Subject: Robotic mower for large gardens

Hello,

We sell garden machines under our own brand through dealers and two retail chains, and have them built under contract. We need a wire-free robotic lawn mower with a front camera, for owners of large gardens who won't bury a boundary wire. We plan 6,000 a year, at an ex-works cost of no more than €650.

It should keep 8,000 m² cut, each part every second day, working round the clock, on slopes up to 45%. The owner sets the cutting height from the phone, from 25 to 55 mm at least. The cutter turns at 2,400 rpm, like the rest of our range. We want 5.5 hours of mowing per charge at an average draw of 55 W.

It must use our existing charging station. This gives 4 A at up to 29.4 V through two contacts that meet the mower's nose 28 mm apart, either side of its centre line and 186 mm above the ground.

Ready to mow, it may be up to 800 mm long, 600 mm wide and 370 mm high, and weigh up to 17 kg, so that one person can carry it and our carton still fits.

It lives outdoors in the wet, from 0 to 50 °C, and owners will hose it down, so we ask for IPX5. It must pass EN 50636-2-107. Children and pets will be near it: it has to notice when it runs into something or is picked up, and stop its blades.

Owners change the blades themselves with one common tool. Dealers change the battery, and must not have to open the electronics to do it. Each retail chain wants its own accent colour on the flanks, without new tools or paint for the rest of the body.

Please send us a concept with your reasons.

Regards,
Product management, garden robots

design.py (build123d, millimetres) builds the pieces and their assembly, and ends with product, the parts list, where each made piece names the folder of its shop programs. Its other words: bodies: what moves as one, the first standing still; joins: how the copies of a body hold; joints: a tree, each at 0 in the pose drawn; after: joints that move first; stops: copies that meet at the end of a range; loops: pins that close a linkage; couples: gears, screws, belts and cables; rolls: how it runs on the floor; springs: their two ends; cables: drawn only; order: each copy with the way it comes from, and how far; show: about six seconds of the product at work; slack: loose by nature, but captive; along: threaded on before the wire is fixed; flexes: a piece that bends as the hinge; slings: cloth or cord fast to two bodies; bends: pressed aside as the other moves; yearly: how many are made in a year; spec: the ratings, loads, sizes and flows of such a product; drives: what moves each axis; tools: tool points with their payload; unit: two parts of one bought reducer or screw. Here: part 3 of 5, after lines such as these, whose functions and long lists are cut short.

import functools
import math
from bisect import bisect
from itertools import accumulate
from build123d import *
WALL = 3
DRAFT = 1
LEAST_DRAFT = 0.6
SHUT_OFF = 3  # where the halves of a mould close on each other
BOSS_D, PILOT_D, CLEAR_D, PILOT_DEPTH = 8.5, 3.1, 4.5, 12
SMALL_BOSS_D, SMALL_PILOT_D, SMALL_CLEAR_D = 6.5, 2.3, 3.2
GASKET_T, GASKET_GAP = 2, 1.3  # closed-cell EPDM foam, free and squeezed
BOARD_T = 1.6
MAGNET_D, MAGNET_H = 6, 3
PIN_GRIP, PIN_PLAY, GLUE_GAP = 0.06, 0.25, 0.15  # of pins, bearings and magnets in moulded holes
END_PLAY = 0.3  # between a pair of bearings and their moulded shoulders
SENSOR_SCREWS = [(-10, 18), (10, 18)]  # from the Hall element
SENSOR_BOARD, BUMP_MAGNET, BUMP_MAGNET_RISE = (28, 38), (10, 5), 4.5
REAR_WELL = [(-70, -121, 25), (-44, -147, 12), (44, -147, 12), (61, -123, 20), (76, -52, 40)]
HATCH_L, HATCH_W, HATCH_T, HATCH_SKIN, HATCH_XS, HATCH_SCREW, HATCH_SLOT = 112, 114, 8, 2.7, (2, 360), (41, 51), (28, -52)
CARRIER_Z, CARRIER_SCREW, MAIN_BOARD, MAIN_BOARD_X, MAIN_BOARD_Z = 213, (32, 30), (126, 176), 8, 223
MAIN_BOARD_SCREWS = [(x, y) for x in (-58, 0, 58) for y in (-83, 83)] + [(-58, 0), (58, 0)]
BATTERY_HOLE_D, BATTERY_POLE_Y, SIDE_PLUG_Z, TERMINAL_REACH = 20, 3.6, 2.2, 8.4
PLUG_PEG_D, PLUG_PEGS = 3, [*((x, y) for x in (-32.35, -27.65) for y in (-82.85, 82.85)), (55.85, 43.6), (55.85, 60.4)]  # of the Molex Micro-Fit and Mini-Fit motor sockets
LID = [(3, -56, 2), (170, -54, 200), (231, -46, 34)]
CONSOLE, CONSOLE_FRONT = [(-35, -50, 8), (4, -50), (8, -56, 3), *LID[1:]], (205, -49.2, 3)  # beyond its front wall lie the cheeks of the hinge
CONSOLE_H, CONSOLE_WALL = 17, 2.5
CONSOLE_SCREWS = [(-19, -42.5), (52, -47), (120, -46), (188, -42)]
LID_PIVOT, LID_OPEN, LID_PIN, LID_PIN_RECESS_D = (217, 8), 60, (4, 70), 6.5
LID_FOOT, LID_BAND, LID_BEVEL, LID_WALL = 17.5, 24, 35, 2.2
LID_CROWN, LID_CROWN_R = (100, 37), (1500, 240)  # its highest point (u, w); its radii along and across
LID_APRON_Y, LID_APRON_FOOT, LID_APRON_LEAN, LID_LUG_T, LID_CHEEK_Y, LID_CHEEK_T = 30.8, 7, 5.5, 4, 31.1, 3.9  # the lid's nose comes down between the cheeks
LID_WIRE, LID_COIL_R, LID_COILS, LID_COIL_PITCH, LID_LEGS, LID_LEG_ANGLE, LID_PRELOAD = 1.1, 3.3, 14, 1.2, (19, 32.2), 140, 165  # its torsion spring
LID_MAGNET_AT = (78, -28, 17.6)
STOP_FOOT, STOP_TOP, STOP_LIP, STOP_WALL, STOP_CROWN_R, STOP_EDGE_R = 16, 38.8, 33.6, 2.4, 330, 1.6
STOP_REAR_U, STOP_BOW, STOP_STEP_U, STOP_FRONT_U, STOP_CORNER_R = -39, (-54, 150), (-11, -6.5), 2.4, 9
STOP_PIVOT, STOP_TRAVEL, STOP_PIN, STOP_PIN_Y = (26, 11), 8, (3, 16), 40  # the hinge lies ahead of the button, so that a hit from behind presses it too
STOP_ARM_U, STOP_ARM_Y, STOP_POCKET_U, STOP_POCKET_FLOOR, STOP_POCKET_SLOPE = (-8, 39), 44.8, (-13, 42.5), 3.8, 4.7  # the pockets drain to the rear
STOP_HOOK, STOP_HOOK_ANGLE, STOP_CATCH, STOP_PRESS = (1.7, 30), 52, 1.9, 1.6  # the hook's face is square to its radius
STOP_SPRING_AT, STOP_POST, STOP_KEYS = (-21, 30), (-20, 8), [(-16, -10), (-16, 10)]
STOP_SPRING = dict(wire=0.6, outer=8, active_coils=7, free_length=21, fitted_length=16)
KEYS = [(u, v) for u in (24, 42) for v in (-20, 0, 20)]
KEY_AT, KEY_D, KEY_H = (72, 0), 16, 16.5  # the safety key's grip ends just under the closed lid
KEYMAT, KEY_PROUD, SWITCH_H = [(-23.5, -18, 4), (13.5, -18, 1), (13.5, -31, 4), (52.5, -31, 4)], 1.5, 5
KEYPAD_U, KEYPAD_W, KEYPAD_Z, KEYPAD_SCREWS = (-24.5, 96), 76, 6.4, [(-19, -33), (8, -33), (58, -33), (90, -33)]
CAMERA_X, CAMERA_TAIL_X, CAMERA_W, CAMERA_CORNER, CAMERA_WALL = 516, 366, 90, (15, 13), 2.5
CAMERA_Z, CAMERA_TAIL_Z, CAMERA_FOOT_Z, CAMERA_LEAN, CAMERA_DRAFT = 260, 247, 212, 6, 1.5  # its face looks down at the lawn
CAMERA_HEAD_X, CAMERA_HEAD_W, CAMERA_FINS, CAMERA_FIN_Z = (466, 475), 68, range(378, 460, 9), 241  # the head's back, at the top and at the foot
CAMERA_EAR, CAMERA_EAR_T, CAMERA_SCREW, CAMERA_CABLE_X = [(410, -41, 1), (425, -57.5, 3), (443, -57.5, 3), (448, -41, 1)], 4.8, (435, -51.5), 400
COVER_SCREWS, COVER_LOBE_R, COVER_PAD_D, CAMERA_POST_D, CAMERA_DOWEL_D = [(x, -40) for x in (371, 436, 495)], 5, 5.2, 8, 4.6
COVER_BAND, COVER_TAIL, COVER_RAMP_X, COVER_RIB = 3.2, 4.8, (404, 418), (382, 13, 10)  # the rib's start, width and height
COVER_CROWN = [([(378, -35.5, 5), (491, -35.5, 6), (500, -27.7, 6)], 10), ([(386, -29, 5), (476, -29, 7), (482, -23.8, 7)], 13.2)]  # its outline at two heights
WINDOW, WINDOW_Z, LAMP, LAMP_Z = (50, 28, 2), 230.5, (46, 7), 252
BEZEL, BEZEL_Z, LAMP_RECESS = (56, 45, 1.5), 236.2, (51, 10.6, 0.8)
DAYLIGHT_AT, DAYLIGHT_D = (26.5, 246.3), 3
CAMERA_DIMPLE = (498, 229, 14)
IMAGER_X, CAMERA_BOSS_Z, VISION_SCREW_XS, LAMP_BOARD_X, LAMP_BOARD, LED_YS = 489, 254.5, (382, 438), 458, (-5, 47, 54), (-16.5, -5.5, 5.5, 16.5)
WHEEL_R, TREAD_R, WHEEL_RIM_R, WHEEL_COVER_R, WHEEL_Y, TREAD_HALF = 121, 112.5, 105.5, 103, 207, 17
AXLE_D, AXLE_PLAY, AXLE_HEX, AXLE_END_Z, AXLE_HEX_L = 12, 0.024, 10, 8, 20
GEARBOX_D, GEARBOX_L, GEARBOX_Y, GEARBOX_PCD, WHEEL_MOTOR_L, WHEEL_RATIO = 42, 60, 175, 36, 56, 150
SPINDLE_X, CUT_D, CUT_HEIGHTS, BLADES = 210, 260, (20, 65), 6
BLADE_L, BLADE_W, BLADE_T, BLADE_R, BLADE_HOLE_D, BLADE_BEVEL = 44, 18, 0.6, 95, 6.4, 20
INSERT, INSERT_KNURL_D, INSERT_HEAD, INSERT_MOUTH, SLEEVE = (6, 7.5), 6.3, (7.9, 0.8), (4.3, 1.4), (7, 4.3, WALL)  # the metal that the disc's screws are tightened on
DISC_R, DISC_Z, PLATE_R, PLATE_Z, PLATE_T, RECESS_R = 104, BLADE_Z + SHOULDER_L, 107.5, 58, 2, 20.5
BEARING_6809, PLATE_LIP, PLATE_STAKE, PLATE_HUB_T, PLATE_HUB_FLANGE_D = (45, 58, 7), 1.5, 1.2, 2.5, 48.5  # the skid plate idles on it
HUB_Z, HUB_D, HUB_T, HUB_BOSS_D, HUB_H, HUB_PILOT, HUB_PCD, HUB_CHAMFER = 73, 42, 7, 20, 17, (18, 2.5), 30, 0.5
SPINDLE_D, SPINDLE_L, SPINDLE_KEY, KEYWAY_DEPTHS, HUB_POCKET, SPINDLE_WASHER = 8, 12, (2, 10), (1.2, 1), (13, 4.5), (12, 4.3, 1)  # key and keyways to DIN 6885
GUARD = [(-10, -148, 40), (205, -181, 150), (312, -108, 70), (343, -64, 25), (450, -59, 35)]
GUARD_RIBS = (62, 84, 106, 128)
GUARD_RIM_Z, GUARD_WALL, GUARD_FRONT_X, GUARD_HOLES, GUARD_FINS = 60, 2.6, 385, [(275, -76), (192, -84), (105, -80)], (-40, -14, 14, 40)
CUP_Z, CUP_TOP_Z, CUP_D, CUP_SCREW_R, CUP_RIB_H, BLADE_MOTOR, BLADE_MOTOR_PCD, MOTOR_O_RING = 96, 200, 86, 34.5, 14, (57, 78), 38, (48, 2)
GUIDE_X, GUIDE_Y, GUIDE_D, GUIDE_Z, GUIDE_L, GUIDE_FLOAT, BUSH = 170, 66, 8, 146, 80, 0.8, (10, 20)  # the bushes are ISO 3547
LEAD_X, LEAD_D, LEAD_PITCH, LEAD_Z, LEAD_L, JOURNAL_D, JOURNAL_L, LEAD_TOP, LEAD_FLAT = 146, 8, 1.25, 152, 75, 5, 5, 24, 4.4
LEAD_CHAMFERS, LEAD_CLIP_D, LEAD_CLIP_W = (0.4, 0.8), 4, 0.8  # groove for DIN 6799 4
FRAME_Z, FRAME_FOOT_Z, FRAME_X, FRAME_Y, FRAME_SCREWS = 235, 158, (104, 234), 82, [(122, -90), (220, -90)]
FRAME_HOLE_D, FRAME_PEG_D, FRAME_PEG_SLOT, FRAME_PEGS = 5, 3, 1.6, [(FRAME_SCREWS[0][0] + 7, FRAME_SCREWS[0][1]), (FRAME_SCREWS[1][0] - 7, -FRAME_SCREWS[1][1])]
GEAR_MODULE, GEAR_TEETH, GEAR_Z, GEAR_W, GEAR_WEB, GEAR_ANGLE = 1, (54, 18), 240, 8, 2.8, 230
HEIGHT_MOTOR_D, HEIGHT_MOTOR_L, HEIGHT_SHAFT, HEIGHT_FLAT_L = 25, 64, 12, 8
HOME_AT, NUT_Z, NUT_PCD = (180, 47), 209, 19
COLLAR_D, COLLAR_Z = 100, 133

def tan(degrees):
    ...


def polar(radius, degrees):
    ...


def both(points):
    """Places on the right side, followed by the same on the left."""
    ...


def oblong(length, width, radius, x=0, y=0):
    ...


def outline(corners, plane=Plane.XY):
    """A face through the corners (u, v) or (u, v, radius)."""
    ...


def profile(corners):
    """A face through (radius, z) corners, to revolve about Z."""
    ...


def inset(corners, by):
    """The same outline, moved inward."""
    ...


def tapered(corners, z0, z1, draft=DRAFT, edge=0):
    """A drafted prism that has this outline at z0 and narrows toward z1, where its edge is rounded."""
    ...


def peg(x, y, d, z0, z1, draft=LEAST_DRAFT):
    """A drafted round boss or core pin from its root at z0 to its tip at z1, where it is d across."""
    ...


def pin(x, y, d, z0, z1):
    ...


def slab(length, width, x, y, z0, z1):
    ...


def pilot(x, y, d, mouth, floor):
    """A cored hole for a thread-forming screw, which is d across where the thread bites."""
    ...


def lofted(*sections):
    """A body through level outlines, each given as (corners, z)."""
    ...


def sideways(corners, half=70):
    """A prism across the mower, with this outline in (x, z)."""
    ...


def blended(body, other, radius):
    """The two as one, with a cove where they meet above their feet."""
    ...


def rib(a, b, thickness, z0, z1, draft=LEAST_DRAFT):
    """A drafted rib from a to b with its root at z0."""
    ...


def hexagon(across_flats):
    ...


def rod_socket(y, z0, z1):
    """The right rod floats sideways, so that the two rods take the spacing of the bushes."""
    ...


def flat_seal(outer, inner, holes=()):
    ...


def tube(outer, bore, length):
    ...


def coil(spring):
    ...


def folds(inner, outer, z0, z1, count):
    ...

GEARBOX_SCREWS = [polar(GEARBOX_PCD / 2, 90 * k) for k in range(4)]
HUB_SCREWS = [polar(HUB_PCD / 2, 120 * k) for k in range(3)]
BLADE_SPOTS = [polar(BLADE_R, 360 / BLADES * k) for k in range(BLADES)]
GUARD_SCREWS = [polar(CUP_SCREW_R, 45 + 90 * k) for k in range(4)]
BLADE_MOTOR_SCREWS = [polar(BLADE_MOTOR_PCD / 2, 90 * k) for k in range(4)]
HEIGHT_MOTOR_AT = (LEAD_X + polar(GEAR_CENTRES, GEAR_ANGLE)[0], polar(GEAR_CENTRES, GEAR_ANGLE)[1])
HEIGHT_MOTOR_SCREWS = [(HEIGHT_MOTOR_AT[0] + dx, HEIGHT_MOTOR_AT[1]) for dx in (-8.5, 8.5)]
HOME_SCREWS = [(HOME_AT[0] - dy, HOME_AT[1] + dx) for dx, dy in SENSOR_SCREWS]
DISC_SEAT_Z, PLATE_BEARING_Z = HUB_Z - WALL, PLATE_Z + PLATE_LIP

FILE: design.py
def make_cutting_disc():
    seat, collar, boss = DISC_SEAT_Z, BEARING_6809[0] / 2 + 0.2, DISC_Z + INSERT[1]
    with BuildPart() as disc:
        revolve(profile([(HUB_PILOT[0] / 2 + 0.05, seat), (34, seat), (46, DISC_Z), (DISC_R, DISC_Z), (DISC_R - 0.12, DISC_Z + 8), (DISC_R - 2.4, DISC_Z + 8), (DISC_R - 2.7, DISC_Z + WALL, 1), (46.5, DISC_Z + WALL),
                         (34.5, HUB_Z), (HUB_PILOT[0] / 2 + 0.05, HUB_Z)]), Axis.Z)
        ring_top = PLATE_BEARING_Z + BEARING_6809[2] + 0.1
        add(peg(0, 0, PLATE_HUB_FLANGE_D + 0.4, seat, ring_top, 1) - peg(0, 0, 2 * collar, ring_top, seat, 1))  # it backs the plate bearing's inner ring
        add([part for x, y in BLADE_SPOTS for part in (peg(x, y, 12, DISC_Z + 1, boss), rib((x, y), (x * (DISC_R - 1.2) / BLADE_R, y * (DISC_R - 1.2) / BLADE_R), 7, DISC_Z + 1, boss))])
        add([rib(polar(41, 30 * k), polar(DISC_R - 1.2, 30 * k), 2, DISC_Z + 2.2, boss) for k in range(12)])
        add([pin(x, y, INSERT[0] - PIN_GRIP, DISC_Z, boss) for x, y in BLADE_SPOTS] + [pin(x, y, SLEEVE[0] - PIN_GRIP, seat, HUB_Z) for x, y in HUB_SCREWS], mode=Mode.SUBTRACT)
    return disc.part


PLATE_BORE_R, PLATE_RING_Z = (BEARING_6809[1] - PIN_GRIP) / 2, PLATE_BEARING_Z + BEARING_6809[2]


def skid_plate_body():
    top, bore, lip, collar = PLATE_Z + PLATE_T, PLATE_BORE_R, PLATE_HUB_FLANGE_D / 2 + 1, PLATE_RING_Z + PLATE_STAKE
    with BuildPart() as plate:
        revolve(profile([(lip, PLATE_Z), (PLATE_R - 0.08, PLATE_Z, 2), (PLATE_R, PLATE_Z + 3.5), (PLATE_R - 2, PLATE_Z + 3.5), (PLATE_R - 2.1, top, 1), (bore + 2.6, top), (bore + 2.4, collar),
                         (bore + 0.1, collar), (bore, PLATE_RING_Z), (bore, PLATE_BEARING_Z), (lip, PLATE_BEARING_Z)]), Axis.Z)
        web = rib((bore + 1.5, 0), (BLADE_R - 8, 0), 1.6, top - 0.5, PLATE_RING_Z).split(Plane((BLADE_R - 8, 0, top + 0.4), z_dir=(0.1, 0, 1)), keep=Keep.BOTTOM)
        add([Rot(0, 0, 15 + 30 * k) * web for k in range(12)])
        add([pin(x, 0, 11, PLATE_Z, top) for x in (-BLADE_R, BLADE_R)], mode=Mode.SUBTRACT)
    return plate.part


def make_skid_plate():
    """It stands still on the grass, and can be turned to bring a hole under any blade's screw."""
    with BuildPart() as plate:
        add(skid_plate_body())
        add(Pos(0, 0, PLATE_RING_Z) * tube(2 * PLATE_BORE_R + 1, 2 * (PLATE_BORE_R - PLATE_STAKE), PLATE_STAKE))
    return plate.part


PLATE_HUB_FLANK = [(HUB_POCKET[0] / 2 - 0.025 - HUB_CHAMFER, HUB_Z), (HUB_POCKET[0] / 2 - 0.025, HUB_Z - HUB_CHAMFER), (HUB_POCKET[0] / 2 - 0.025, DISC_SEAT_Z), (BEARING_6809[0] / 2 - HUB_CHAMFER, DISC_SEAT_Z),
                   (BEARING_6809[0] / 2 + 0.005, DISC_SEAT_Z - HUB_CHAMFER), (BEARING_6809[0] / 2 + 0.005, PLATE_BEARING_Z), (PLATE_HUB_FLANGE_D / 2, PLATE_BEARING_Z), (PLATE_HUB_FLANGE_D / 2, PLATE_Z)]


def make_plate_hub():
    """The recess in the skid plate: it carries the plate's bearing, and the three screws draw it against the disc's sleeves."""
    floor = DISC_SEAT_Z - PLATE_HUB_T
    with BuildPart() as hub:
        revolve(profile([(0, HUB_Z), *PLATE_HUB_FLANK, (RECESS_R, PLATE_Z), (RECESS_R, floor), (0, floor)]), Axis.Z)
        add([pin(x, y, CLEAR_D, floor, DISC_SEAT_Z) for x, y in HUB_SCREWS], mode=Mode.SUBTRACT)
    return hub.part


def make_hub():
    """It is keyed to the spindle, and an end screw draws it against the spindle's shoulder."""
    spigot, boss, c, (pocket_d, pocket_z) = HUB_PILOT[0] / 2, HUB_BOSS_D / 2, HUB_CHAMFER, HUB_POCKET
    with BuildPart() as hub:
        revolve(profile([(pocket_d / 2, -HUB_PILOT[1]), (spigot - c, -HUB_PILOT[1]), (spigot, c - HUB_PILOT[1]), (spigot, 0), (HUB_D / 2 - c, 0), (HUB_D / 2, c), (HUB_D / 2, HUB_T), (boss, HUB_T),
                         (boss, HUB_H - c), (boss - c, HUB_H), (SPINDLE_D / 2 + c, HUB_H), (SPINDLE_D / 2, HUB_H - c), (SPINDLE_D / 2, pocket_z), (pocket_d / 2, pocket_z)]), Axis.Z)
        add([pin(x, y, 4, 0, HUB_T) for x, y in HUB_SCREWS], mode=Mode.SUBTRACT)  # M4
        reach = SPINDLE_D / 2 + KEYWAY_DEPTHS[1]
        add(slab(reach, SPINDLE_KEY[0], reach / 2, 0, pocket_z, HUB_H), mode=Mode.SUBTRACT)
    return hub.part


def make_guard():
    shift = lambda corners, by=0: [(x + by - SPINDLE_X, y, r) for x, y, r in both(corners)]
    flare, top, front = 26, CUP_Z, GUARD_FRONT_X - SPINDLE_X
    dish = lambda wall: tapered(inset(shift(GUARD), wall / math.cos(math.radians(flare))), GUARD_RIM_Z, top - wall, flare, 9 - wall)
    with BuildPart() as guard:
        add(dish(0))
        add(dish(-1.2) & Compound([rib(polar(125, a), polar(200, a), 2, GUARD_RIM_Z, top + 2) for side in (-1, 1) for a in (side * turn for turn in GUARD_RIBS)]))
        add(dish(GUARD_WALL), mode=Mode.SUBTRACT)
        add(tapered(shift([(-60, -200, 0), (52, -200, 0), *REAR_WELL[3:]], 3), top + 1, GUARD_RIM_Z - 1), mode=Mode.SUBTRACT)  # it rides up and down the tub's rear well
        add(tapered(oblong(100, 200, 0, front + 50), top + 1, GUARD_RIM_Z - 1), mode=Mode.SUBTRACT)
        slope = Plane((front - 14, 0, GUARD_RIM_Z - 2), z_dir=(-1, 0, 0.5))
        add([rib((front - 38, y), (front - 1.5, y), 3.2, top - 1.5, GUARD_RIM_Z - 2).split(slope, keep=Keep.TOP) for y in GUARD_FINS])  # they comb the grass and keep fingers out
        add([peg(x - SPINDLE_X, y, 18, top - 1, top + 2, 5) for x, y in both(GUARD_HOLES)])
        add([peg(x - SPINDLE_X, y, 13.5, top + 2, top - GUARD_WALL) for x, y in both(GUARD_HOLES)], mode=Mode.SUBTRACT)
        add([pin(0, 0, 52, top - WALL, top), *(pin(x, y, CLEAR_D, top - WALL, top) for x, y in GUARD_SCREWS)], mode=Mode.SUBTRACT)
    return guard.part


@functools.cache
def motor_cup_body():
    lead, guide, deck, ring_top = LEAD_X - SPINDLE_X, GUIDE_X - SPINDLE_X, CUP_TOP_Z - WALL, CUP_TOP_Z + CUP_RIB_H
    arms = both([(lead - 14, -10, 8), (guide - 10, -GUIDE_Y - 11, 10), (guide + 10, -GUIDE_Y - 11, 10), (20, -47, 30), (50, -22, 30)])
    groove, floor = sum(MOTOR_O_RING) / 2, CUP_Z + WALL
    with BuildPart() as cup:
        add([peg(0, 0, CUP_D, deck, CUP_Z), tapered(arms, CUP_TOP_Z, deck, 3), peg(0, 0, CUP_D + 1.8, CUP_TOP_Z, ring_top)])
        add([rib((guide, side * GUIDE_Y), end, 2.4, CUP_TOP_Z, top) for side in (-1, 1) for end, top in (((0, 0), ring_top - 0.5), ((lead, side * NUT_PCD / 2), NUT_Z - 0.5))])
        add(rib((lead, 0), (0, 0), 2.4, CUP_TOP_Z, NUT_Z - 0.5))
        revolve(profile([(CUP_D / 2 - 0.6, CUP_Z), (CUP_D, CUP_Z), (CUP_D, CUP_Z + 1.2), (CUP_D / 2 + 0.1, CUP_Z + 1.2)]), Axis.Z, mode=Mode.SUBTRACT)  # lead-in for the bellows' cuff
        add(peg(0, 0, CUP_D - 2 * WALL, ring_top, floor), mode=Mode.SUBTRACT)
        revolve(profile([(groove - 1.35, floor), (groove - 1.3, floor - 1.5), (groove + 1.3, floor - 1.5), (groove + 1.35, floor)]), Axis.Z, mode=Mode.SUBTRACT)  # O-ring under the motor
        add([peg(x, y, BOSS_D, CUP_Z + WALL, CUP_Z + 14) for x, y in GUARD_SCREWS])
        add([rib((x, y), (x * 1.2, y * 1.2), 4, CUP_Z + WALL, CUP_Z + 13) for x, y in GUARD_SCREWS])
        add([peg(guide, y, BUSH[0] + 5.5, CUP_TOP_Z, deck + BUSH[1] + WALL) for y in (-GUIDE_Y, GUIDE_Y)])
        add([peg(lead, 0, 15.6, CUP_TOP_Z, NUT_Z), *(peg(lead, y, SMALL_BOSS_D, CUP_TOP_Z, NUT_Z) for y in (-NUT_PCD / 2, NUT_PCD / 2))])
        add(peg(HOME_AT[0] - SPINDLE_X, HOME_AT[1], MAGNET_D + 4, CUP_TOP_Z, FRAME_Z - 5))
        add([pin(HOME_AT[0] - SPINDLE_X, HOME_AT[1], MAGNET_D + GLUE_GAP, FRAME_Z - 5 - MAGNET_H, FRAME_Z), peg(HOME_AT[0] - SPINDLE_X, HOME_AT[1], 4.6, FRAME_Z - 5, CUP_TOP_Z)], mode=Mode.SUBTRACT)
        add([peg(guide, y, BUSH[0] - 1, CUP_TOP_Z + BUSH[1], deck) for y in (-GUIDE_Y, GUIDE_Y)], mode=Mode.SUBTRACT)
        add([peg(lead, 0, 10.8, deck, NUT_Z), *(pilot(lead, y, SMALL_PILOT_D, NUT_Z, NUT_Z - 8) for y in (-NUT_PCD / 2, NUT_PCD / 2))], mode=Mode.SUBTRACT)
        add([pilot(x, y, PILOT_D, CUP_Z, CUP_Z + 11.5) for x, y in GUARD_SCREWS], mode=Mode.SUBTRACT)
        add([pin(0, 0, 25.1, CUP_Z, CUP_Z + WALL), *(pin(x, y, CLEAR_D, CUP_Z, CUP_Z + WALL) for x, y in BLADE_MOTOR_SCREWS)], mode=Mode.SUBTRACT)
    return cup.part


def make_motor_cup():
    with BuildPart() as cup:
        add(motor_cup_body())
        add([pin(GUIDE_X - SPINDLE_X, y, BUSH[0], CUP_TOP_Z - WALL, CUP_TOP_Z + BUSH[1]) for y in (-GUIDE_Y, GUIDE_Y)], mode=Mode.SUBTRACT)  # reamed for the guide bushes
    return cup.part


CUFF_R, CUFF_Z, CUFF_H, CUFF_T = COLLAR_D / 2 - 0.1, COLLAR_Z + 1, 8, 1.6
CUP_CUFF_R, CUP_CUFF_Z = CUP_D / 2 - 0.1, CUP_Z + 0.8


def make_bellows():
    """One cuff is clamped on the motor cup, the other on the tub's collar."""
    r, z = CUFF_R, CUFF_Z
    pleats = folds(r + 2, r + 16, CUP_Z + 9, z - 2.5, 3)[1:-1]
    outside = [p for k, (x, h) in enumerate(pleats) for p in ([(x + 2.4, h - 0.3), (x + 2.4, h + 0.3)] if k % 2 else [(x + 0.7, h - 0.9), (x + 0.7, h + 0.9)])]
    inside = [p for k, (x, h) in enumerate(pleats) for p in ([(x + 1, h - 1.2), (x + 1, h + 1.2)] if k % 2 else [(x - 1.4, h - 0.1), (x - 1.4, h + 0.1)])]
    with BuildPart() as bellows:
        revolve(profile([(CUP_CUFF_R, CUP_CUFF_Z), (CUP_CUFF_R + CUFF_T, CUP_CUFF_Z), (CUP_CUFF_R + CUFF_T, CUP_Z + 7.6), (r + 2.6, CUP_Z + 8.3), *outside, (r + CUFF_T, z - 1.6), (r + CUFF_T, z + CUFF_H), (r, z + CUFF_H), (r, z - 2.8), *inside[::-1],
                         (r + 1.8, CUP_Z + 9.6), (CUP_CUFF_R, CUP_Z + 9)]), Axis.Z)
    return bellows.part


def make_height_frame():
    plan = [(FRAME_X[0], -FRAME_Y, 10), (FRAME_X[1] + 40, -FRAME_Y), (FRAME_X[1] + 40, FRAME_Y), (FRAME_X[0], FRAME_Y, 10)]
    under = FRAME_Z - WALL
    with BuildPart() as frame:
        add(tapered(plan, FRAME_FOOT_Z, FRAME_Z, LEAST_DRAFT, 3))
        add([tapered(oblong(24, 15, 4, x, y - math.copysign(2, y)), FRAME_FOOT_Z, FRAME_FOOT_Z + WALL, 3) for x, y in both(FRAME_SCREWS)])
        add(tapered(inset(plan, 2.8), FRAME_FOOT_Z, under, LEAST_DRAFT), mode=Mode.SUBTRACT)
        add(tapered(oblong(100, 220, 0, FRAME_X[1] + 50), FRAME_Z + 1, FRAME_FOOT_Z - 1, SHUT_OFF), mode=Mode.SUBTRACT)
        add(tapered(oblong(80, 76, 20, FRAME_X[1]), FRAME_Z, under, 3), mode=Mode.SUBTRACT)  # the blade motor's cable rises here
        for y in (-GUIDE_Y, GUIDE_Y):
            add(peg(GUIDE_X, y, GUIDE_D + 6, under, CUP_TOP_Z + BUSH[1]))
            add([rod_socket(y, CUP_TOP_Z + BUSH[1], GUIDE_Z + GUIDE_L + END_PLAY), peg(GUIDE_X, y, GUIDE_D, FRAME_Z, GUIDE_Z + GUIDE_L + WALL)], mode=Mode.SUBTRACT)
        add(peg(LEAD_X, 0, 21.5, under, LEAD_Z + LEAD_L))
        add([peg(x, y, SMALL_BOSS_D, FRAME_Z, FRAME_Z + 7) for x, y in HOME_SCREWS])
        add([pin(LEAD_X, 0, 16, LEAD_Z + LEAD_L, under + END_PLAY), pin(LEAD_X, 0, 11, under, FRAME_Z), pin(*HEIGHT_MOTOR_AT, 7.1, under, FRAME_Z), *(pin(x, y, 3.4, under, FRAME_Z) for x, y in HEIGHT_MOTOR_SCREWS)], mode=Mode.SUBTRACT)
        add([pilot(x, y, SMALL_PILOT_D, FRAME_Z + 7, FRAME_Z - 1.7) for x, y in HOME_SCREWS] + [pin(x, y, FRAME_HOLE_D, FRAME_FOOT_Z, FRAME_FOOT_Z + WALL) for x, y in both(FRAME_SCREWS)], mode=Mode.SUBTRACT)
        (near, far), hole_d = FRAME_PEGS, FRAME_PEG_D + 0.15
        with BuildSketch(Plane.XY.offset(FRAME_FOOT_Z)):  # a hole for one of the tub's pegs, and a slot that points at it for the other
            with Locations(near):
                Circle(hole_d / 2)
            with Locations(far):
                SlotCenterToCenter(FRAME_PEG_SLOT, hole_d, rotation=math.degrees(math.atan2(far[1] - near[1], far[0] - near[0])))
        extrude(amount=WALL, mode=Mode.SUBTRACT)
    return frame.part


LEAD_GEAR_Z = GEAR_Z - LEAD_Z
LEAD_CLIP_Z = LEAD_GEAR_Z + GEAR_W + 0.1


def make_lead_screw():
    """M8 between two journals for 625 bearings, with a flat for the gear."""
    r, top, groove, (end, lead_in) = JOURNAL_D / 2, LEAD_L + LEAD_TOP, LEAD_CLIP_D / 2, LEAD_CHAMFERS
    with BuildPart() as screw:
        revolve(profile([(0, -JOURNAL_L), (r - end, -JOURNAL_L), (r, end - JOURNAL_L), (r, 0), (LEAD_D / 2 - lead_in, 0), (LEAD_D / 2, lead_in), (LEAD_D / 2, LEAD_L - lead_in), (LEAD_D / 2 - lead_in, LEAD_L), (r, LEAD_L),
                         (r, LEAD_CLIP_Z), (groove, LEAD_CLIP_Z), (groove, LEAD_CLIP_Z + LEAD_CLIP_W), (r, LEAD_CLIP_Z + LEAD_CLIP_W), (r, top - end), (r - end, top), (0, top)]), Axis.Z)
        extrude(outline(oblong(2, 8, 0, LEAD_FLAT - r + 1), Plane.XY.offset(LEAD_GEAR_Z)), top, mode=Mode.SUBTRACT)
    return screw.part


def gear_face(teeth):
    pitch, lean = GEAR_MODULE * teeth / 2, math.radians(20)
    base, root, tip = pitch * math.cos(lean), pitch - 1.25 * GEAR_MODULE, pitch + GEAR_MODULE
    involute = lambda a: math.tan(a) - a
    half = lambda r: math.degrees((math.pi / 2 - 0.08 / GEAR_MODULE) / teeth + involute(lean) - involute(math.acos(min(base / r, 1))))
    edges = []
    for k in range(teeth):
        flank = lambda side, turn=k: [polar(r, 360 * turn / teeth + side * half(r)) for r in (root, pitch - 0.15 * GEAR_MODULE, tip)]
        edges += [Edge.make_three_point_arc(*flank(-1)), Edge.make_line(flank(-1)[2], flank(1)[2]), Edge.make_three_point_arc(*flank(1)[::-1]), Edge.make_line(flank(1)[0], flank(-1, k + 1)[0])]
    return Face(Wire(edges))


def flatted(d, over_flat, z0, z1):
    """A round with one flat, on its +x side."""
    return pin(0, 0, d, z0, z1).split(Plane.YZ.offset(over_flat - d / 2), keep=Keep.BOTTOM)


def make_height_gear():
    rim = GEAR_MODULE * (GEAR_TEETH[0] / 2 - 3.5)
    with BuildPart() as gear:
        extrude(gear_face(GEAR_TEETH[0]), GEAR_W)
        revolve(profile([(5.2, 0), (5.4, GEAR_W - GEAR_WEB), (rim - 0.2, GEAR_W - GEAR_WEB), (rim, 0)]), Axis.Z, mode=Mode.SUBTRACT)
        add(flatted(JOURNAL_D + 0.05, LEAD_FLAT + 0.05, 0, GEAR_W), mode=Mode.SUBTRACT)
    return gear.part


PINION_FOOT, PINION_TOP = FRAME_Z - WALL + HEIGHT_SHAFT - HEIGHT_FLAT_L - GEAR_Z, GEAR_W - 0.5


def make_height_pinion():
    """Its flange runs under the gear, and keeps it on the motor's shaft."""
    flange, floor = PINION_TOP - GEAR_W, PINION_TOP - GEAR_WEB
    with BuildPart() as pinion:
        extrude(Pos(0, 0, flange) * gear_face(GEAR_TEETH[1]), GEAR_W)
        add([peg(0, 0, GEAR_MODULE * (GEAR_TEETH[1] + 3), flange, flange - 1.6, 2), peg(0, 0, 7.7, floor, PINION_FOOT, 1)])
        revolve(profile([(3.85, PINION_FOOT), (4, floor), (5.8, floor), (6, PINION_FOOT)]), Axis.Z, mode=Mode.SUBTRACT)
        add([flatted(3.94, 3.45, PINION_FOOT, PINION_FOOT + HEIGHT_FLAT_L), peg(0, 0, 4.1, PINION_TOP, PINION_FOOT + HEIGHT_FLAT_L)], mode=Mode.SUBTRACT)
    return pinion.part

# ---------------------------------------------------------------- console, lid and stop button (in the deck's frame)

def across(pivot, d, half):
    """A round across the mower, through a pivot (u, w)."""
    return Plane((pivot[0], 0, pivot[1]), x_dir=(1, 0, 0), z_dir=(0, 1, 0)) * pin(0, 0, d, -half, half)


CONSOLE_BOX = both([*CONSOLE[:-1], CONSOLE_FRONT])
CONSOLE_GASKET = inset(CONSOLE_BOX, -0.5), inset(CONSOLE_BOX, 3.2)
KEYPAD_TOP, KEYMAT_T = KEYPAD_Z + BOARD_T, 1
CONSOLE_CEILING = CONSOLE_H - CONSOLE_WALL


def pocket_floor(u):
    return STOP_POCKET_FLOOR + (u - STOP_POCKET_U[0]) * tan(STOP_POCKET_SLOPE)


def over_pocket_floor(body, deeper=0):
    return body.split(Plane((STOP_POCKET_U[0], 0, STOP_POCKET_FLOOR - deeper), z_dir=(-tan(STOP_POCKET_SLOPE), 0, 1)), keep=Keep.TOP)


def console_shape(wall):
    """The console's outside, or with a wall the same further in: its two cheeks follow the lid's outline, and are rounded about the pin."""
    (pivot_u, pivot_w), top = LID_PIVOT, CONSOLE_H
    knee = pivot_u + (top - pivot_w) * tan(LID_OPEN / 2)
    side = inset([(-50, -5), (-50, top), (knee, top, top - pivot_w), (knee + (top + 5) / tan(LID_OPEN), -5)], wall)
    lean = top * tan(DRAFT)
    gap = oblong(60, 2 * (LID_CHEEK_Y + lean + LID_CHEEK_T * bool(wall)), 0, CONSOLE_FRONT[0] - lean - wall + 30)
    return (tapered(inset(both(CONSOLE), wall), GASKET_GAP, top + 1) & sideways(side)) - tapered(gap, top, 0)

@functools.cache
def console_body():
    rear, front = STOP_POCKET_U
    cheek_rooms = console_shape(CONSOLE_WALL).split(Plane((CONSOLE_FRONT[0], 0, 0), z_dir=(1, 0, -tan(DRAFT))), keep=Keep.TOP)
    with BuildPart() as console:
        add(console_shape(0))
        add([tapered(inset(CONSOLE_BOX, CONSOLE_WALL), GASKET_GAP, CONSOLE_CEILING), *cheek_rooms], mode=Mode.SUBTRACT)
        add([peg(u, v, BOSS_D - 0.5, CONSOLE_CEILING, 0) for u, v in both(CONSOLE_SCREWS)] + [peg(u, v, SMALL_BOSS_D, CONSOLE_CEILING, KEYPAD_TOP) for u, v in both(KEYPAD_SCREWS)])
        add([peg(STOP_SPRING_AT[0], v, 6, CONSOLE_H, CONSOLE_H + 2.5, 4) for v in (-STOP_SPRING_AT[1], STOP_SPRING_AT[1])])
        add(peg(*KEY_AT, KEY_D + 4.4, CONSOLE_H, CONSOLE_H + 5))
        for side in (-1, 1):  # a closed pocket for each arm of the stop button, with its drain slot; a boss keeps the pin's hole blind
            v = side * STOP_ARM_Y
            add([over_pocket_floor(rib((rear - 2.2, v), (front + 2.2, v), 9.4, CONSOLE_CEILING, 0), 2), rib((STOP_PIVOT[0], side * (STOP_PIN_Y - 1.4)), (STOP_PIVOT[0], side * 54.5), 7, CONSOLE_CEILING, STOP_PIVOT[1] - 3.5)])
            add([over_pocket_floor(rib(a, b, wide, CONSOLE_H, 0)) for a, b, wide in (((rear, v), (front, v), 5.4), ((rear + 1.8, v), (rear + 1.8, side * 52), 3.6))], mode=Mode.SUBTRACT)
        add([pilot(u, v, PILOT_D, 0, CONSOLE_CEILING + 0.4) for u, v in both(CONSOLE_SCREWS)] + [pilot(u, v, SMALL_PILOT_D, KEYPAD_TOP, CONSOLE_H - 1.2) for u, v in both(KEYPAD_SCREWS)], mode=Mode.SUBTRACT)
        add([peg(*KEY_AT, KEY_D, CONSOLE_H + 5, CONSOLE_H), *(tapered(oblong(12.8, 14.8, 3.4, u, v), CONSOLE_CEILING, CONSOLE_H, 2) for u, v in KEYS), *(peg(u, v, 6.8, CONSOLE_CEILING, CONSOLE_H, 2) for u, v in STOP_KEYS)], mode=Mode.SUBTRACT)
    return console.part


def make_console():
    with BuildPart() as console:
        add(console_body())
        add(across(LID_PIVOT, LID_PIN_RECESS_D, 60) - across(LID_PIVOT, LID_PIN_RECESS_D, LID_PIN[1] / 2 - 0.2), mode=Mode.SUBTRACT)
        add([across(LID_PIVOT, LID_PIN[0] - PIN_GRIP, 60), across(STOP_PIVOT, STOP_PIN[0] - PIN_GRIP, 60) - across(STOP_PIVOT, STOP_PIN[0], STOP_PIN_Y)], mode=Mode.SUBTRACT)
    return console.part


def make_console_gasket():
    return flat_seal(*CONSOLE_GASKET)


def make_keymat():
    """Six keys, four of them lit from below, and two for the stop button, on a translucent mat that the keypad board presses to the console."""
    top, foot = CONSOLE_CEILING, KEYPAD_TOP - 0.8
    with BuildPart() as mat:
        add(tapered(both(KEYMAT), top, foot))
        add(tapered(inset(both(KEYMAT), 1.8), foot, top - KEYMAT_T), mode=Mode.SUBTRACT)
        add([tapered(oblong(12, 14, 3, *key), top, CONSOLE_H + KEY_PROUD, 2, 1) for key in KEYS] + [peg(*key, 5.8, top, CONSOLE_H + KEY_PROUD, 2) for key in STOP_KEYS])
        add([peg(*key, 4, top, KEYPAD_TOP + SWITCH_H + 0.2, 5) for key in KEYS + STOP_KEYS])
    return mat.part


def make_safety_key():
    """The closed lid keeps it in its socket."""
    with BuildPart() as key:
        add(peg(0, 0, KEY_D - 1, 0, 5.5))
        add(rib((-7, 0), (7, 0), 2.8, 5.5, KEY_H, 3))
        revolve(profile([(4.4, 0), (5.9, 0), (5.7, 3.2), (4.6, 3.2)]), Axis.Z, mode=Mode.SUBTRACT)
        add(pin(0, 0, MAGNET_D + GLUE_GAP, 0, MAGNET_H), mode=Mode.SUBTRACT)
    return key.part


def hook_face(lower=0):
    return Plane((STOP_HOOK[0], 0, STOP_HOOK[1] - lower), z_dir=(-tan(STOP_HOOK_ANGLE), 0, 1))


@functools.cache
def lid_body():
    (crown_u, crown_w), (along_r, across_r), (pivot_u, pivot_w), rear = LID_CROWN, LID_CROWN_R, LID_PIVOT, LID[0][0]

    def dome(wall):
        """A band and a bevel under a top that is curved both ways."""
        plan = lambda w: inset(both([(rear - 30, LID[0][1] - 0.4), *LID[1:]]), wall + (w - LID_FOOT) * tan(2))
        band, top = LID_BAND - wall * 0.33, crown_w - wall
        body = tapered(plan(0), 0, band, 2) + tapered(plan(band), band, crown_w + 1, LID_BEVEL)
        edge = top - across_r + math.sqrt(across_r**2 - 70**2)
        section = Face(Wire([Edge.make_three_point_arc((crown_u, -70, edge), (crown_u, 0, top), (crown_u, 70, edge)),
                             *Wire.make_polygon([(crown_u, 70, edge), (crown_u, 70, -5), (crown_u, -70, -5), (crown_u, -70, edge)], close=False).edges()]))
        spine = Axis((crown_u, 0, crown_w - along_r), (0, 1, 0))
        return (body & Solid.revolve(section.rotate(spine, -6), 12, spine)).split(Plane((rear + wall, 0, LID_FOOT), z_dir=(1, 0, -tan(2))), keep=Keep.TOP)

    room, lug_y = dome(1), LID_APRON_Y + 0.4 - LID_LUG_T / 2
    lug = sideways([(pivot_u - 6.5, crown_w), (pivot_u - 5, pivot_w - 5, 4.5), (pivot_u + 4, pivot_w - 5, 3), (pivot_u + 6.5, LID_APRON_FOOT + 0.4), (pivot_u + 20, LID_APRON_FOOT + 0.4), (pivot_u + 20, crown_w)])
    apron = tapered(oblong(60, 2 * LID_APRON_Y, 0, pivot_u), LID_FOOT, 0, LID_APRON_LEAN)
    with BuildPart() as lid:
        add(dome(0).split(Plane.XY.offset(LID_APRON_FOOT), keep=Keep.TOP))
        add(dome(LID_WALL), mode=Mode.SUBTRACT)
        add([rib((pivot_u - 10, v), (pivot_u + 20, v), LID_LUG_T, crown_w, 0) & lug & room for v in (-lug_y, lug_y)])
        add(slab(300, 140, crown_u, 0, 0, LID_FOOT) - apron, mode=Mode.SUBTRACT)
        tip, under = STOP_HOOK[0] - STOP_CATCH, STOP_HOOK[1] - 4.4
        add(tapered(oblong(4.4, 30, 0, tip + 2.1), under, STOP_HOOK[1] + 1, 4).split(hook_face(0.6), keep=Keep.BOTTOM))  # the tongue that the stop button holds
        add(tapered(oblong(12, 60, 0, rear), LID_FOOT - 1, under, 3), mode=Mode.SUBTRACT)
        u, v, w = LID_MAGNET_AT
        add((peg(u, v, MAGNET_D + 3.2, crown_w, w) & room) - pin(u, v, MAGNET_D + GLUE_GAP, w, w + MAGNET_H) - peg(u, v, MAGNET_D - 1, w, crown_w))
        add([rib((rear + 0.8, v), (rear + 9, v), 2, crown_w, CONSOLE_H) & room for v in (-36, 36)])  # feet
    return lid.part


def make_lid():
    with BuildPart() as lid:
        add(lid_body())
        add(across(LID_PIVOT, LID_PIN[0] + PIN_PLAY, LID_CHEEK_Y), mode=Mode.SUBTRACT)
    return lid.part


CONSOLE_EDGE = (CONSOLE_FRONT[0] - CONSOLE_H * tan(DRAFT) - LID_PIVOT[0], CONSOLE_H - LID_PIVOT[1])
LID_LEG_ANGLES = (math.degrees(math.atan2(*CONSOLE_EDGE[::-1]) - math.asin((LID_COIL_R + LID_WIRE / 2) / math.hypot(*CONSOLE_EDGE))), LID_LEG_ANGLE)
LID_COIL_TURN = 360 * LID_COILS - 180 + LID_LEG_ANGLES[1] - LID_LEG_ANGLES[0]
LID_COIL_L = LID_COIL_PITCH * LID_COIL_TURN / 360
LID_LEG_ROOTS = [Vector(*polar(LID_COIL_R, angle + turn), z) for angle, turn, z in zip(LID_LEG_ANGLES, (90, -90), (0, LID_COIL_L))]
LID_LEG_TIPS = [root + polar(length, angle) for root, length, angle in zip(LID_LEG_ROOTS, LID_LEGS, LID_LEG_ANGLES)]


def make_lid_spring():
    """One leg lies on the console's edge and one under the lid."""
    wall = LID_WIRE + 0.1
    with BuildPart() as spring:
        add(Pos(0, 0, -wall / 2) * tube(2 * LID_COIL_R + wall, 2 * LID_COIL_R - wall, LID_COIL_L + wall))
        add([Solid.make_cylinder(LID_WIRE / 2, length, Plane(root, z_dir=tip - root)) for root, tip, length in zip(LID_LEG_ROOTS, LID_LEG_TIPS, LID_LEGS)])
    return spring.part


@functools.cache
def stop_button_body():
    def cap(wall):
        """The lid's band and bevel run on round its sides and back; its crowned top steps down to a lip that is flush with the lid."""
        plan = lambda rear, radius: [(STOP_REAR_U + rear, LID[0][1], radius), (30, LID[0][1]), (30, -LID[0][1]), (STOP_REAR_U + rear, -LID[0][1], radius), (STOP_BOW[0] + rear, 0, STOP_BOW[1])]
        band, top = LID_BAND - wall * 0.33, STOP_TOP + 1
        waist, bevel = wall + (band - LID_FOOT) * tan(2), (top - band) * tan(LID_BEVEL)
        body = tapered(inset(plan(0, STOP_CORNER_R), wall - LID_FOOT * tan(2)), 0, band, 2) + lofted((inset(plan(0, STOP_CORNER_R), waist), band), (inset(plan(-3.5, STOP_CORNER_R + bevel - 2), waist + bevel), top))
        side = inset([(-60, -5), (-60, STOP_TOP - 3.2), (STOP_STEP_U[0], STOP_TOP, 3.2), (STOP_STEP_U[1], STOP_LIP, 2), (10, STOP_LIP), (10, -5)], wall)
        spine = Axis((0, 0, STOP_TOP - STOP_CROWN_R), (1, 0, 0))
        crown = Solid.revolve(outline(side, Plane.XZ).rotate(spine, -16), 32, spine)
        shape, on = body & crown, lambda solid, edge: solid.shell().distance_to(edge @ 0.5) < 1e-3
        shape = shape if wall else shape.fillet(STOP_EDGE_R, [e for e in shape.edges() if on(body, e) and on(crown, e) and (e @ 0.5).X < 9])
        return shape.split(Plane((STOP_FRONT_U - wall, 0, STOP_FOOT), z_dir=(1, 0, tan(SHUT_OFF))), keep=Keep.BOTTOM)

    def on_front(w, behind=0):
        return STOP_FRONT_U - behind - (w - STOP_FOOT) * tan(SHUT_OFF), w

    def lands(u, w):
        """The height of a point at u that comes down to w at the end of the travel."""
        return pivot_w + (w - pivot_w + (pivot_u - u) * math.sin(turn)) / math.cos(turn)

    (post_u, post_d), turn, (pivot_u, pivot_w), (heel, toe) = STOP_POST, math.radians(STOP_TRAVEL), STOP_PIVOT, STOP_ARM_U
    stop, front, room = lands(post_u - post_d / 2, CONSOLE_H), STOP_HOOK[0], cap(1)
    arm = [(heel - 0.5, STOP_TOP), (heel, pivot_w - 1.4), (pivot_u, pivot_w - 3.5), (toe, pocket_floor(toe)), (toe + 0.3, pivot_w + 0.5), (pivot_u + 2, pivot_w + 4), on_front(CONSOLE_H - 0.4), on_front(23),
           on_front(24, 1.5), on_front(STOP_TOP, 1.5)]  # its toe rests on the pocket's floor
    with BuildPart() as button:
        add(cap(0).split(Plane.XY.offset(STOP_FOOT), keep=Keep.TOP))
        add(cap(STOP_WALL), mode=Mode.SUBTRACT)
        add(tapered(oblong(12, 104, 0), STOP_FOOT - 1, lands(-1, CONSOLE_H + 0.4), 10), mode=Mode.SUBTRACT)  # its front wall clears the console when it is pressed
        add(tapered(oblong(10, 38, 0, front), STOP_FOOT, STOP_HOOK[1] + 2, 10).split(hook_face(), keep=Keep.BOTTOM), mode=Mode.SUBTRACT)  # hook over the lid's tongue
        reach = sideways(arm) & (room + slab(120, 100, 0, 0, -1, 25))
        add([rib((heel - 2, v), (toe + 2, v), 4.2, STOP_TOP, 0) & reach for v in (-STOP_ARM_Y, STOP_ARM_Y)])
        fingers = [rib((u - 0.5, v), (u + 4.5, v), 2, STOP_TOP, lands(u + 2, CONSOLE_H + KEY_PROUD - STOP_PRESS)) for u, v in STOP_KEYS]
        add([part & room for part in (peg(post_u, 0, post_d, STOP_TOP, stop), *fingers)])  # its end stop and a finger for each switch
        seat, springs = CONSOLE_H + STOP_SPRING["fitted_length"], both([STOP_SPRING_AT])
        add([part for u, v in springs for part in (peg(u, v, 9, STOP_TOP, seat, 3) & room, peg(u, v, 6, seat, seat - 2.5, 4))])
        add([peg(post_u, 0, post_d - 3.8, stop, STOP_TOP - 3.2), *(peg(u, v, 3, seat - 2.5, STOP_TOP - 4.8) for u, v in springs)], mode=Mode.SUBTRACT)
    return button.part


def make_stop_button():
    with BuildPart() as button:
        add(stop_button_body())
        add(across(STOP_PIVOT, STOP_PIN[0] + PIN_PLAY, 60), mode=Mode.SUBTRACT)
    return button.part


def make_stop_spring():
    return coil(STOP_SPRING)


# ---------------------------------------------------------------- camera

FACE = Plane(Pos(CAMERA_X, 0, CAMERA_Z) * Rot(0, CAMERA_LEAN, 0) * Pos(0, 0, -CAMERA_Z) * Plane.YZ.location)  # its y is the height
FACE_DRAFT = CAMERA_LEAN + 3  # what is sunk in the face is drawn level
DAYLIGHT = Plane(FACE.from_local_coords((*DAYLIGHT_AT, BEZEL[2] + 0.6)), z_dir=(1, 0, 0))
COVER_SEAT_Z, CAMERA_CORNER_X = CAMERA_Z + GASKET_GAP, CAMERA_X - CAMERA_CORNER[0]
CAMERA_PLAN = both([(CAMERA_TAIL_X, -CAMERA_W / 2, 5), (CAMERA_CORNER_X, -CAMERA_W / 2, 5), (CAMERA_X, CAMERA_CORNER[1] - CAMERA_W / 2, 5)])
VISION_SCREWS, LAMP_SCREWS = both([(x, -22) for x in VISION_SCREW_XS]), both([(LAMP_BOARD_X, -22)])


def camera_bays():
    """The inside of the camera's rim, which passes round the cover's screws."""
    (tail, side, _), _, front = inset(CAMERA_PLAN, CAMERA_WALL)[:3]
    lobes = [corner for x, y in COVER_SCREWS for corner in ((x - COVER_LOBE_R, side, 2), (x - COVER_LOBE_R, y + COVER_LOBE_R, 4.5), (x + COVER_LOBE_R, y + COVER_LOBE_R, 4.5), (x + COVER_LOBE_R, side, 1.2))]
    return both([(tail, lobes[1][1], 2), *lobes[2:], front])


CAMERA_GASKET = CAMERA_PLAN, camera_bays(), [(x, y, COVER_PAD_D + 0.3) for x, y in both(COVER_SCREWS)]


def camera_shape(plan, wall):
    """A wide tray with the head under its front end: the case's outside, or with a wall its room."""
    def section(z):
        drawn = (CAMERA_Z - z) * tan(CAMERA_DRAFT)
        return inset([(x - ((CAMERA_Z - z) * tan(CAMERA_LEAN) - drawn) * (x >= CAMERA_CORNER_X), y, radius) for x, y, radius in plan], drawn), z

    def neck(x, z):
        half = CAMERA_HEAD_W / 2 - wall - (CAMERA_TAIL_Z - z) * tan(CAMERA_DRAFT)
        return both([(x + wall, -half, 7 - wall), (CAMERA_X + 12, -half, 7 - wall)]), z

    head = lofted(neck(CAMERA_HEAD_X[0], CAMERA_TAIL_Z + wall), neck(CAMERA_HEAD_X[1], CAMERA_FOOT_Z + wall))
    head = head.fillet(5.5 - wall, head.faces().sort_by(Axis.Z)[0].edges())
    return blended(slab(400, 120, CAMERA_HEAD_X[0], 0, CAMERA_TAIL_Z + wall, CAMERA_Z + 1), head, 3.5 + wall) & lofted(section(CAMERA_Z), section(CAMERA_FOOT_Z - 1))


def camera_ear(side):
    """A floor between two gussets that rise to the rim."""
    plan, edge, floor = [(x, side * y, radius) for x, y, radius in CAMERA_EAR], -CAMERA_W / 2, CAMERA_TAIL_Z + CAMERA_EAR_T
    reach, wall = edge - CAMERA_EAR[1][1], slab(60, 20, CAMERA_SCREW[0], side * (edge + 10.8), CAMERA_TAIL_Z - 1, CAMERA_Z + 1)
    ear = tapered(inset(plan, -0.4), CAMERA_Z, CAMERA_TAIL_Z, 2).split(Plane((0, side * edge, CAMERA_Z), z_dir=(0, -side * (CAMERA_Z - floor), reach - 2.4)), keep=Keep.BOTTOM)
    sunk = tapered(inset(plan, 2.2), CAMERA_Z, floor, 3).split(Plane((0, side * edge, CAMERA_Z), z_dir=(0, -side, tan(3))), keep=Keep.TOP)
    return ear - wall - sunk


@functools.cache
def camera_case_body():
    floor, fin = CAMERA_FOOT_Z + CAMERA_WALL, lambda x, y0, y1: rib((x, y0), (x, y1), 2.6, CAMERA_TAIL_Z + 1, CAMERA_FIN_Z, 3)
    with BuildPart() as case:
        add([camera_shape(CAMERA_PLAN, 0), camera_ear(1), camera_ear(-1)])
        add([part for x in CAMERA_FINS for part in ([fin(x, -39.5, 39.5)] if abs(x - CAMERA_CABLE_X) > 12 else [fin(x, -39.5, -12), fin(x, 12, 39.5)])])  # cooling fins
        add(camera_shape(CAMERA_GASKET[1], CAMERA_WALL), mode=Mode.SUBTRACT)
        add([peg(x, y, COVER_PAD_D - 0.2, CAMERA_Z, COVER_SEAT_Z, 4) for x, y in both(COVER_SCREWS)])  # the cover lands on these pads
        add([peg(x, y, SMALL_BOSS_D, CAMERA_TAIL_Z + 1, CAMERA_BOSS_Z, 3) for x, y in VISION_SCREWS + LAMP_SCREWS])
        add([peg(IMAGER_X - 6, y, SMALL_BOSS_D, floor - 1, floor + 7, 3) for y in (-21, 21)])
        add([hole for x, y in both(COVER_SCREWS) for hole in (peg(x, y, SMALL_PILOT_D + 0.1, COVER_SEAT_Z, COVER_SEAT_Z - 7.8, 1.5), peg(x, y, CAMERA_DOWEL_D - 0.5, CAMERA_TAIL_Z - 1, CAMERA_TAIL_Z + 4, 3))], mode=Mode.SUBTRACT)
        add([peg(x, y, SMALL_PILOT_D + 0.1, CAMERA_BOSS_Z, CAMERA_TAIL_Z + 1.6, 1.5) for x, y in VISION_SCREWS + LAMP_SCREWS] + [peg(IMAGER_X - 6, y, SMALL_PILOT_D + 0.1, floor + 7, floor, 1.5) for y in (-21, 21)], mode=Mode.SUBTRACT)
        add([peg(x, y, CLEAR_D, CAMERA_TAIL_Z + CAMERA_EAR_T, CAMERA_TAIL_Z, 4) for x, y in both([CAMERA_SCREW])] + [peg(CAMERA_CABLE_X, 0, 12, CAMERA_TAIL_Z + CAMERA_WALL, CAMERA_TAIL_Z, 4)], mode=Mode.SUBTRACT)
    return case.part


def camera_windows():
    """The seat of the glass, the opening behind it, the lamp's recess and slot, and the hole for the daylight sensor's pipe."""
    sunk = lambda size, radius, z, top, floor: FACE * tapered(oblong(*size, radius, 0, z), top, floor, FACE_DRAFT)
    lamp_seat = BEZEL[2] - LAMP_RECESS[2]
    return [sunk((WINDOW[0] + 1.2, WINDOW[1] + 1.2), 3.6, WINDOW_Z, BEZEL[2], -0.8), sunk((WINDOW[0] - 5, WINDOW[1] - 5), 2.5, WINDOW_Z, -0.8, -4), sunk(LAMP_RECESS[:2], 4.5, LAMP_Z, BEZEL[2], lamp_seat),
            sunk((LAMP[0] + 0.9, LAMP[1] + 0.9), 3.6, LAMP_Z, lamp_seat, -4), DAYLIGHT * peg(0, 0, DAYLIGHT_D + 0.1, 0, -7, 1.5)]


def camera_dimple():
    """The round recess in the head's right side."""
    x, z, d = CAMERA_DIMPLE
    side = Plane((x, (CAMERA_TAIL_Z - z) * tan(CAMERA_DRAFT) - CAMERA_HEAD_W / 2, z), z_dir=(0, -1, 0))
    return side * (peg(0, 0, d, 45, -0.5, 2) + peg(0, 0, 4, 0, -1.3, 10))


def make_camera_case():
    with BuildPart() as case:
        add(camera_case_body())
        add([FACE * tapered(oblong(*BEZEL[:2], 5.5, 0, BEZEL_Z), 0, BEZEL[2], FACE_DRAFT), DAYLIGHT * peg(0, 0, DAYLIGHT_D + 2.6, -3, 0, 4)])
        add([*camera_windows(), camera_dimple()], mode=Mode.SUBTRACT)
    return case.part


def make_camera_cover():
    """A crown that rolls down to the face, and a low tail with a rib; z = 0 is its underside."""
    (rib_x, rib_w, rib_h), high = COVER_RIB, COVER_CROWN[-1][1]
    tail = sideways([(CAMERA_TAIL_X - 5, COVER_TAIL), (COVER_RAMP_X[0], COVER_TAIL, 8), (COVER_RAMP_X[1], high + 0.5), (CAMERA_TAIL_X - 5, high + 0.5)])
    dome = lofted((inset(CAMERA_PLAN, COVER_BAND * tan(2)), COVER_BAND), *((both(plan), z) for plan, z in COVER_CROWN)) - tail
    ridge = lambda wall: tapered(inset(both([(rib_x, -rib_w / 2 - 1.5, 4.5), (COVER_RAMP_X[1], -rib_w / 2 - 1.5, 4.5)]), wall), COVER_TAIL - 1 - wall, rib_h - wall, 15, 2 * (not wall))
    with BuildPart() as cover:
        add([tapered(CAMERA_PLAN, 0, COVER_BAND, 2), dome, ridge(0)])
        add([(Pos(0, 0, -CAMERA_WALL) * dome + slab(200, 100, CAMERA_SCREW[0], 0, 0, COVER_BAND - CAMERA_WALL)) & tapered(CAMERA_GASKET[1], 0, high, 3), ridge(CAMERA_WALL)], mode=Mode.SUBTRACT)
        add([hole for x, y in both(COVER_SCREWS) for hole in (peg(x, y, SMALL_CLEAR_D, COVER_BAND, 0, 3), peg(x, y, 6.6, high, COVER_BAND, 3))], mode=Mode.SUBTRACT)
    return cover.part


def make_camera_gasket():
    return flat_seal(*CAMERA_GASKET)


def make_lamp_lens():
    """In the frame of the camera's face, about the lamp's middle; a light pipe reaches each LED."""
    with BuildPart() as lens:
        add(tapered(oblong(LAMP[0] + 0.7, LAMP[1] + 0.7, 3.5), BEZEL[2] - LAMP_RECESS[2], -1.6, FACE_DRAFT))
        split(bisect_by=Plane((LAMP[0] / 2 - 0.2, 0, BEZEL[2] - LAMP_RECESS[2]), z_dir=(-1, 0, tan(3))))  # a flat keeps the gate's mark off the case, and glue fills it
        add([peg(y, 0, 5.2, -1.6, -6, 3) for y in LED_YS])
    return lens.part


# ---------------------------------------------------------------- bare circuit boards

def board(corners, holes):
    with BuildPart() as laminate:
        extrude(outline(corners), BOARD_T)
        add([pin(x, y, SMALL_CLEAR_D, 0, BOARD_T) for x, y in holes], mode=Mode.SUBTRACT)
    return laminate.part


MAIN_SHAPE = oblong(*MAIN_BOARD, 3), MAIN_BOARD_SCREWS
SENSOR_SHAPE = oblong(*SENSOR_BOARD, 2, 0, SENSOR_BOARD[1] / 2 - 6), SENSOR_SCREWS
KEYPAD_SHAPE = oblong(KEYPAD_U[1] - KEYPAD_U[0], KEYPAD_W, 3, sum(KEYPAD_U) / 2), both(KEYPAD_SCREWS)
SENSOR_PLUG, KEYPAD_PLUG, LAMP_PLUG = ((x, y, BOARD_T + SIDE_PLUG_Z) for x, y in ((0, SENSOR_BOARD[1] - 6), (KEYPAD_U[1], 0), (LAMP_BOARD[0], -11)))
LAMP_SHAPE = oblong(LAMP_BOARD[1] - LAMP_BOARD[0], LAMP_BOARD[2], 2, sum(LAMP_BOARD[:2]) / 2), [(0, y) for _, y in LAMP_SCREWS]


def make_main_board():
    with BuildPart() as main:
        add(board(*MAIN_SHAPE))
        add([pin(HATCH_XS[0] - MAIN_BOARD_X, 0, BATTERY_HOLE_D, 0, BOARD_T), *(pin(x, y, PLUG_PEG_D, 0, BOARD_T) for x, y in PLUG_PEGS)], mode=Mode.SUBTRACT)
    return main.part


def make_sensor_board():
    return board(*SENSOR_SHAPE)


def make_keypad_board():
    return board(*KEYPAD_SHAPE)


def make_lamp_board():
    return board(*LAMP_SHAPE)


# ---------------------------------------------------------------- bought parts

def turned(corners, holes=()):
    with BuildPart() as part:
        revolve(profile(corners), Axis.Z)
        if holes:
            add(list(holes), mode=Mode.SUBTRACT)
    return part.part


def hex_socket(size, z0, z1):
    return Solid.extrude(outline(hexagon(size), Plane.XY.offset(z0)), (0, 0, z1 - z0))


def make_tapping_screw(d, length):
    head, high = 1.9 * d, 0.83 * d
    return turned([(0, -length), (0.1 * d, -length), (d / 2, 0.8 * d - length), (d / 2, 0), (head / 2, 0), (head / 2, 0.58 * high), (0.33 * head, high), (0, high)], [hex_socket(0.7 * d, 0.35 * high, high)])


def make_button_screw(length):
    """ISO 7380 M4."""
    return turned([(0, -length), (1.55, -length), (2, 0.48 - length), (2, 0), (3.8, 0), (3.8, 0.33), (3.45, 0.88), (1.55, 2.2), (0, 2.2)], [hex_socket(2.5, 0.9, 2.2)])


def make_motor_screw():
    """ISO 7045 M3 x 6."""
    return turned([(0, -6), (1.15, -6), (1.5, -5.64), (1.5, 0), (2.8, 0), (2.8, 1.08), (1.6, 2.4), (0, 2.4)], [hex_socket(2, 1, 2.4)])


def make_wheel_screw():
    """ISO 4762 M6 x 16."""
    return turned([(0, -16), (2.4, -16), (3, -15.4), (3, 0), (5, 0), (5, 5.4), (4.5, 6), (0, 6)], [hex_socket(5, 2.7, 6)])


def make_insert():
    """z = 0 is the end that the blade screw's shoulder lands on; its mouth clears the run-out of the screw's thread. Its knurl, drawn at its mean diameter, bites into the disc and holds the screw's torque."""
    (d, length), (head_d, head_h), (mouth_d, mouth) = INSERT, INSERT_HEAD, INSERT_MOUTH
    return turned([(2, mouth), (mouth_d / 2, mouth), (mouth_d / 2, 0), (d / 2, 0), (d / 2, length), (head_d / 2, length), (head_d / 2, length + head_h), (2, length + head_h)])


def spindle_key(x0, x1):
    """DIN 6885 A, or its keyway; z = 0 is its middle."""
    wide, length = SPINDLE_KEY
    return Solid.extrude(outline(oblong(wide, length, wide / 2 - 0.001), Plane.YZ.offset(x0)), (x1 - x0, 0, 0))


def make_spindle_key():
    with BuildPart() as key:
        add(spindle_key(0, SPINDLE_KEY[0]))
    return key.part


def make_lock_nut(d, flats, hex_h, high):
    """ISO 10511."""
    with BuildPart() as nut:
        extrude(outline(hexagon(flats)), high)
        revolve(profile([(d / 2, 0), (flats / 2, 0), (0.6 * flats, 0.13 * hex_h), (0.6 * flats, 0.87 * hex_h), (0.47 * flats, hex_h), (0.4 * flats, high), (d / 2, high)]), Axis.Z, mode=Mode.INTERSECT)
    return nut.part


def make_pin(d, length):
    return turned([(0, 0), (0.4 * d, 0), (d / 2, 0.1 * d), (d / 2, length - 0.1 * d), (0.4 * d, length), (0, length)])


def make_inner_ring(bore, outside, width):
    return tube(bore + 0.32 * (outside - bore), bore, width)


def make_outer_ring(bore, outside, width):
    return tube(outside, bore + 0.365 * (outside - bore), width)


def make_e_clip():
    """DIN 6799 4."""
    return turned([(2, 0), (4.5, 0), (4.5, 0.7), (2, 0.7)], [Solid.extrude(outline([(0, -1.6), (5, -2.6), (5, 2.6), (0, 1.6)]), (0, 0, 0.7))])


def make_magnet(d, high):
    return turned([(0, 0), (d / 2 - 0.15, 0), (d / 2, 0.2), (d / 2, high - 0.2), (d / 2 - 0.15, high), (0, high)])


def make_o_ring(bore, cord):
    with BuildPart() as o_ring:
        Torus((bore + cord) / 2, cord / 2)
    return o_ring.part


GEARBOX_TAPS = [(x, y, 0, -11) for x, y in GEARBOX_SCREWS]
AXLE_L = WHEEL_Y + AXLE_END_Z - GEARBOX_Y


def make_gearbox_ring():
    """z = 0 is the mounting face; three planetary stages and the output bearings lie inside."""
    r = GEARBOX_D / 2
    return turned([(AXLE_D / 2 + 0.05, 1.4), (11, 1.4), (11, 0), (r, 0), (r, -GEARBOX_L), (6, -GEARBOX_L), (6, 3 - GEARBOX_L), (17.5, 3 - GEARBOX_L), (17.5, -14), (AXLE_D / 2 + 0.05, -14)],
                  [pin(x, y, 4, z1, z0) for x, y, z0, z1 in GEARBOX_TAPS])
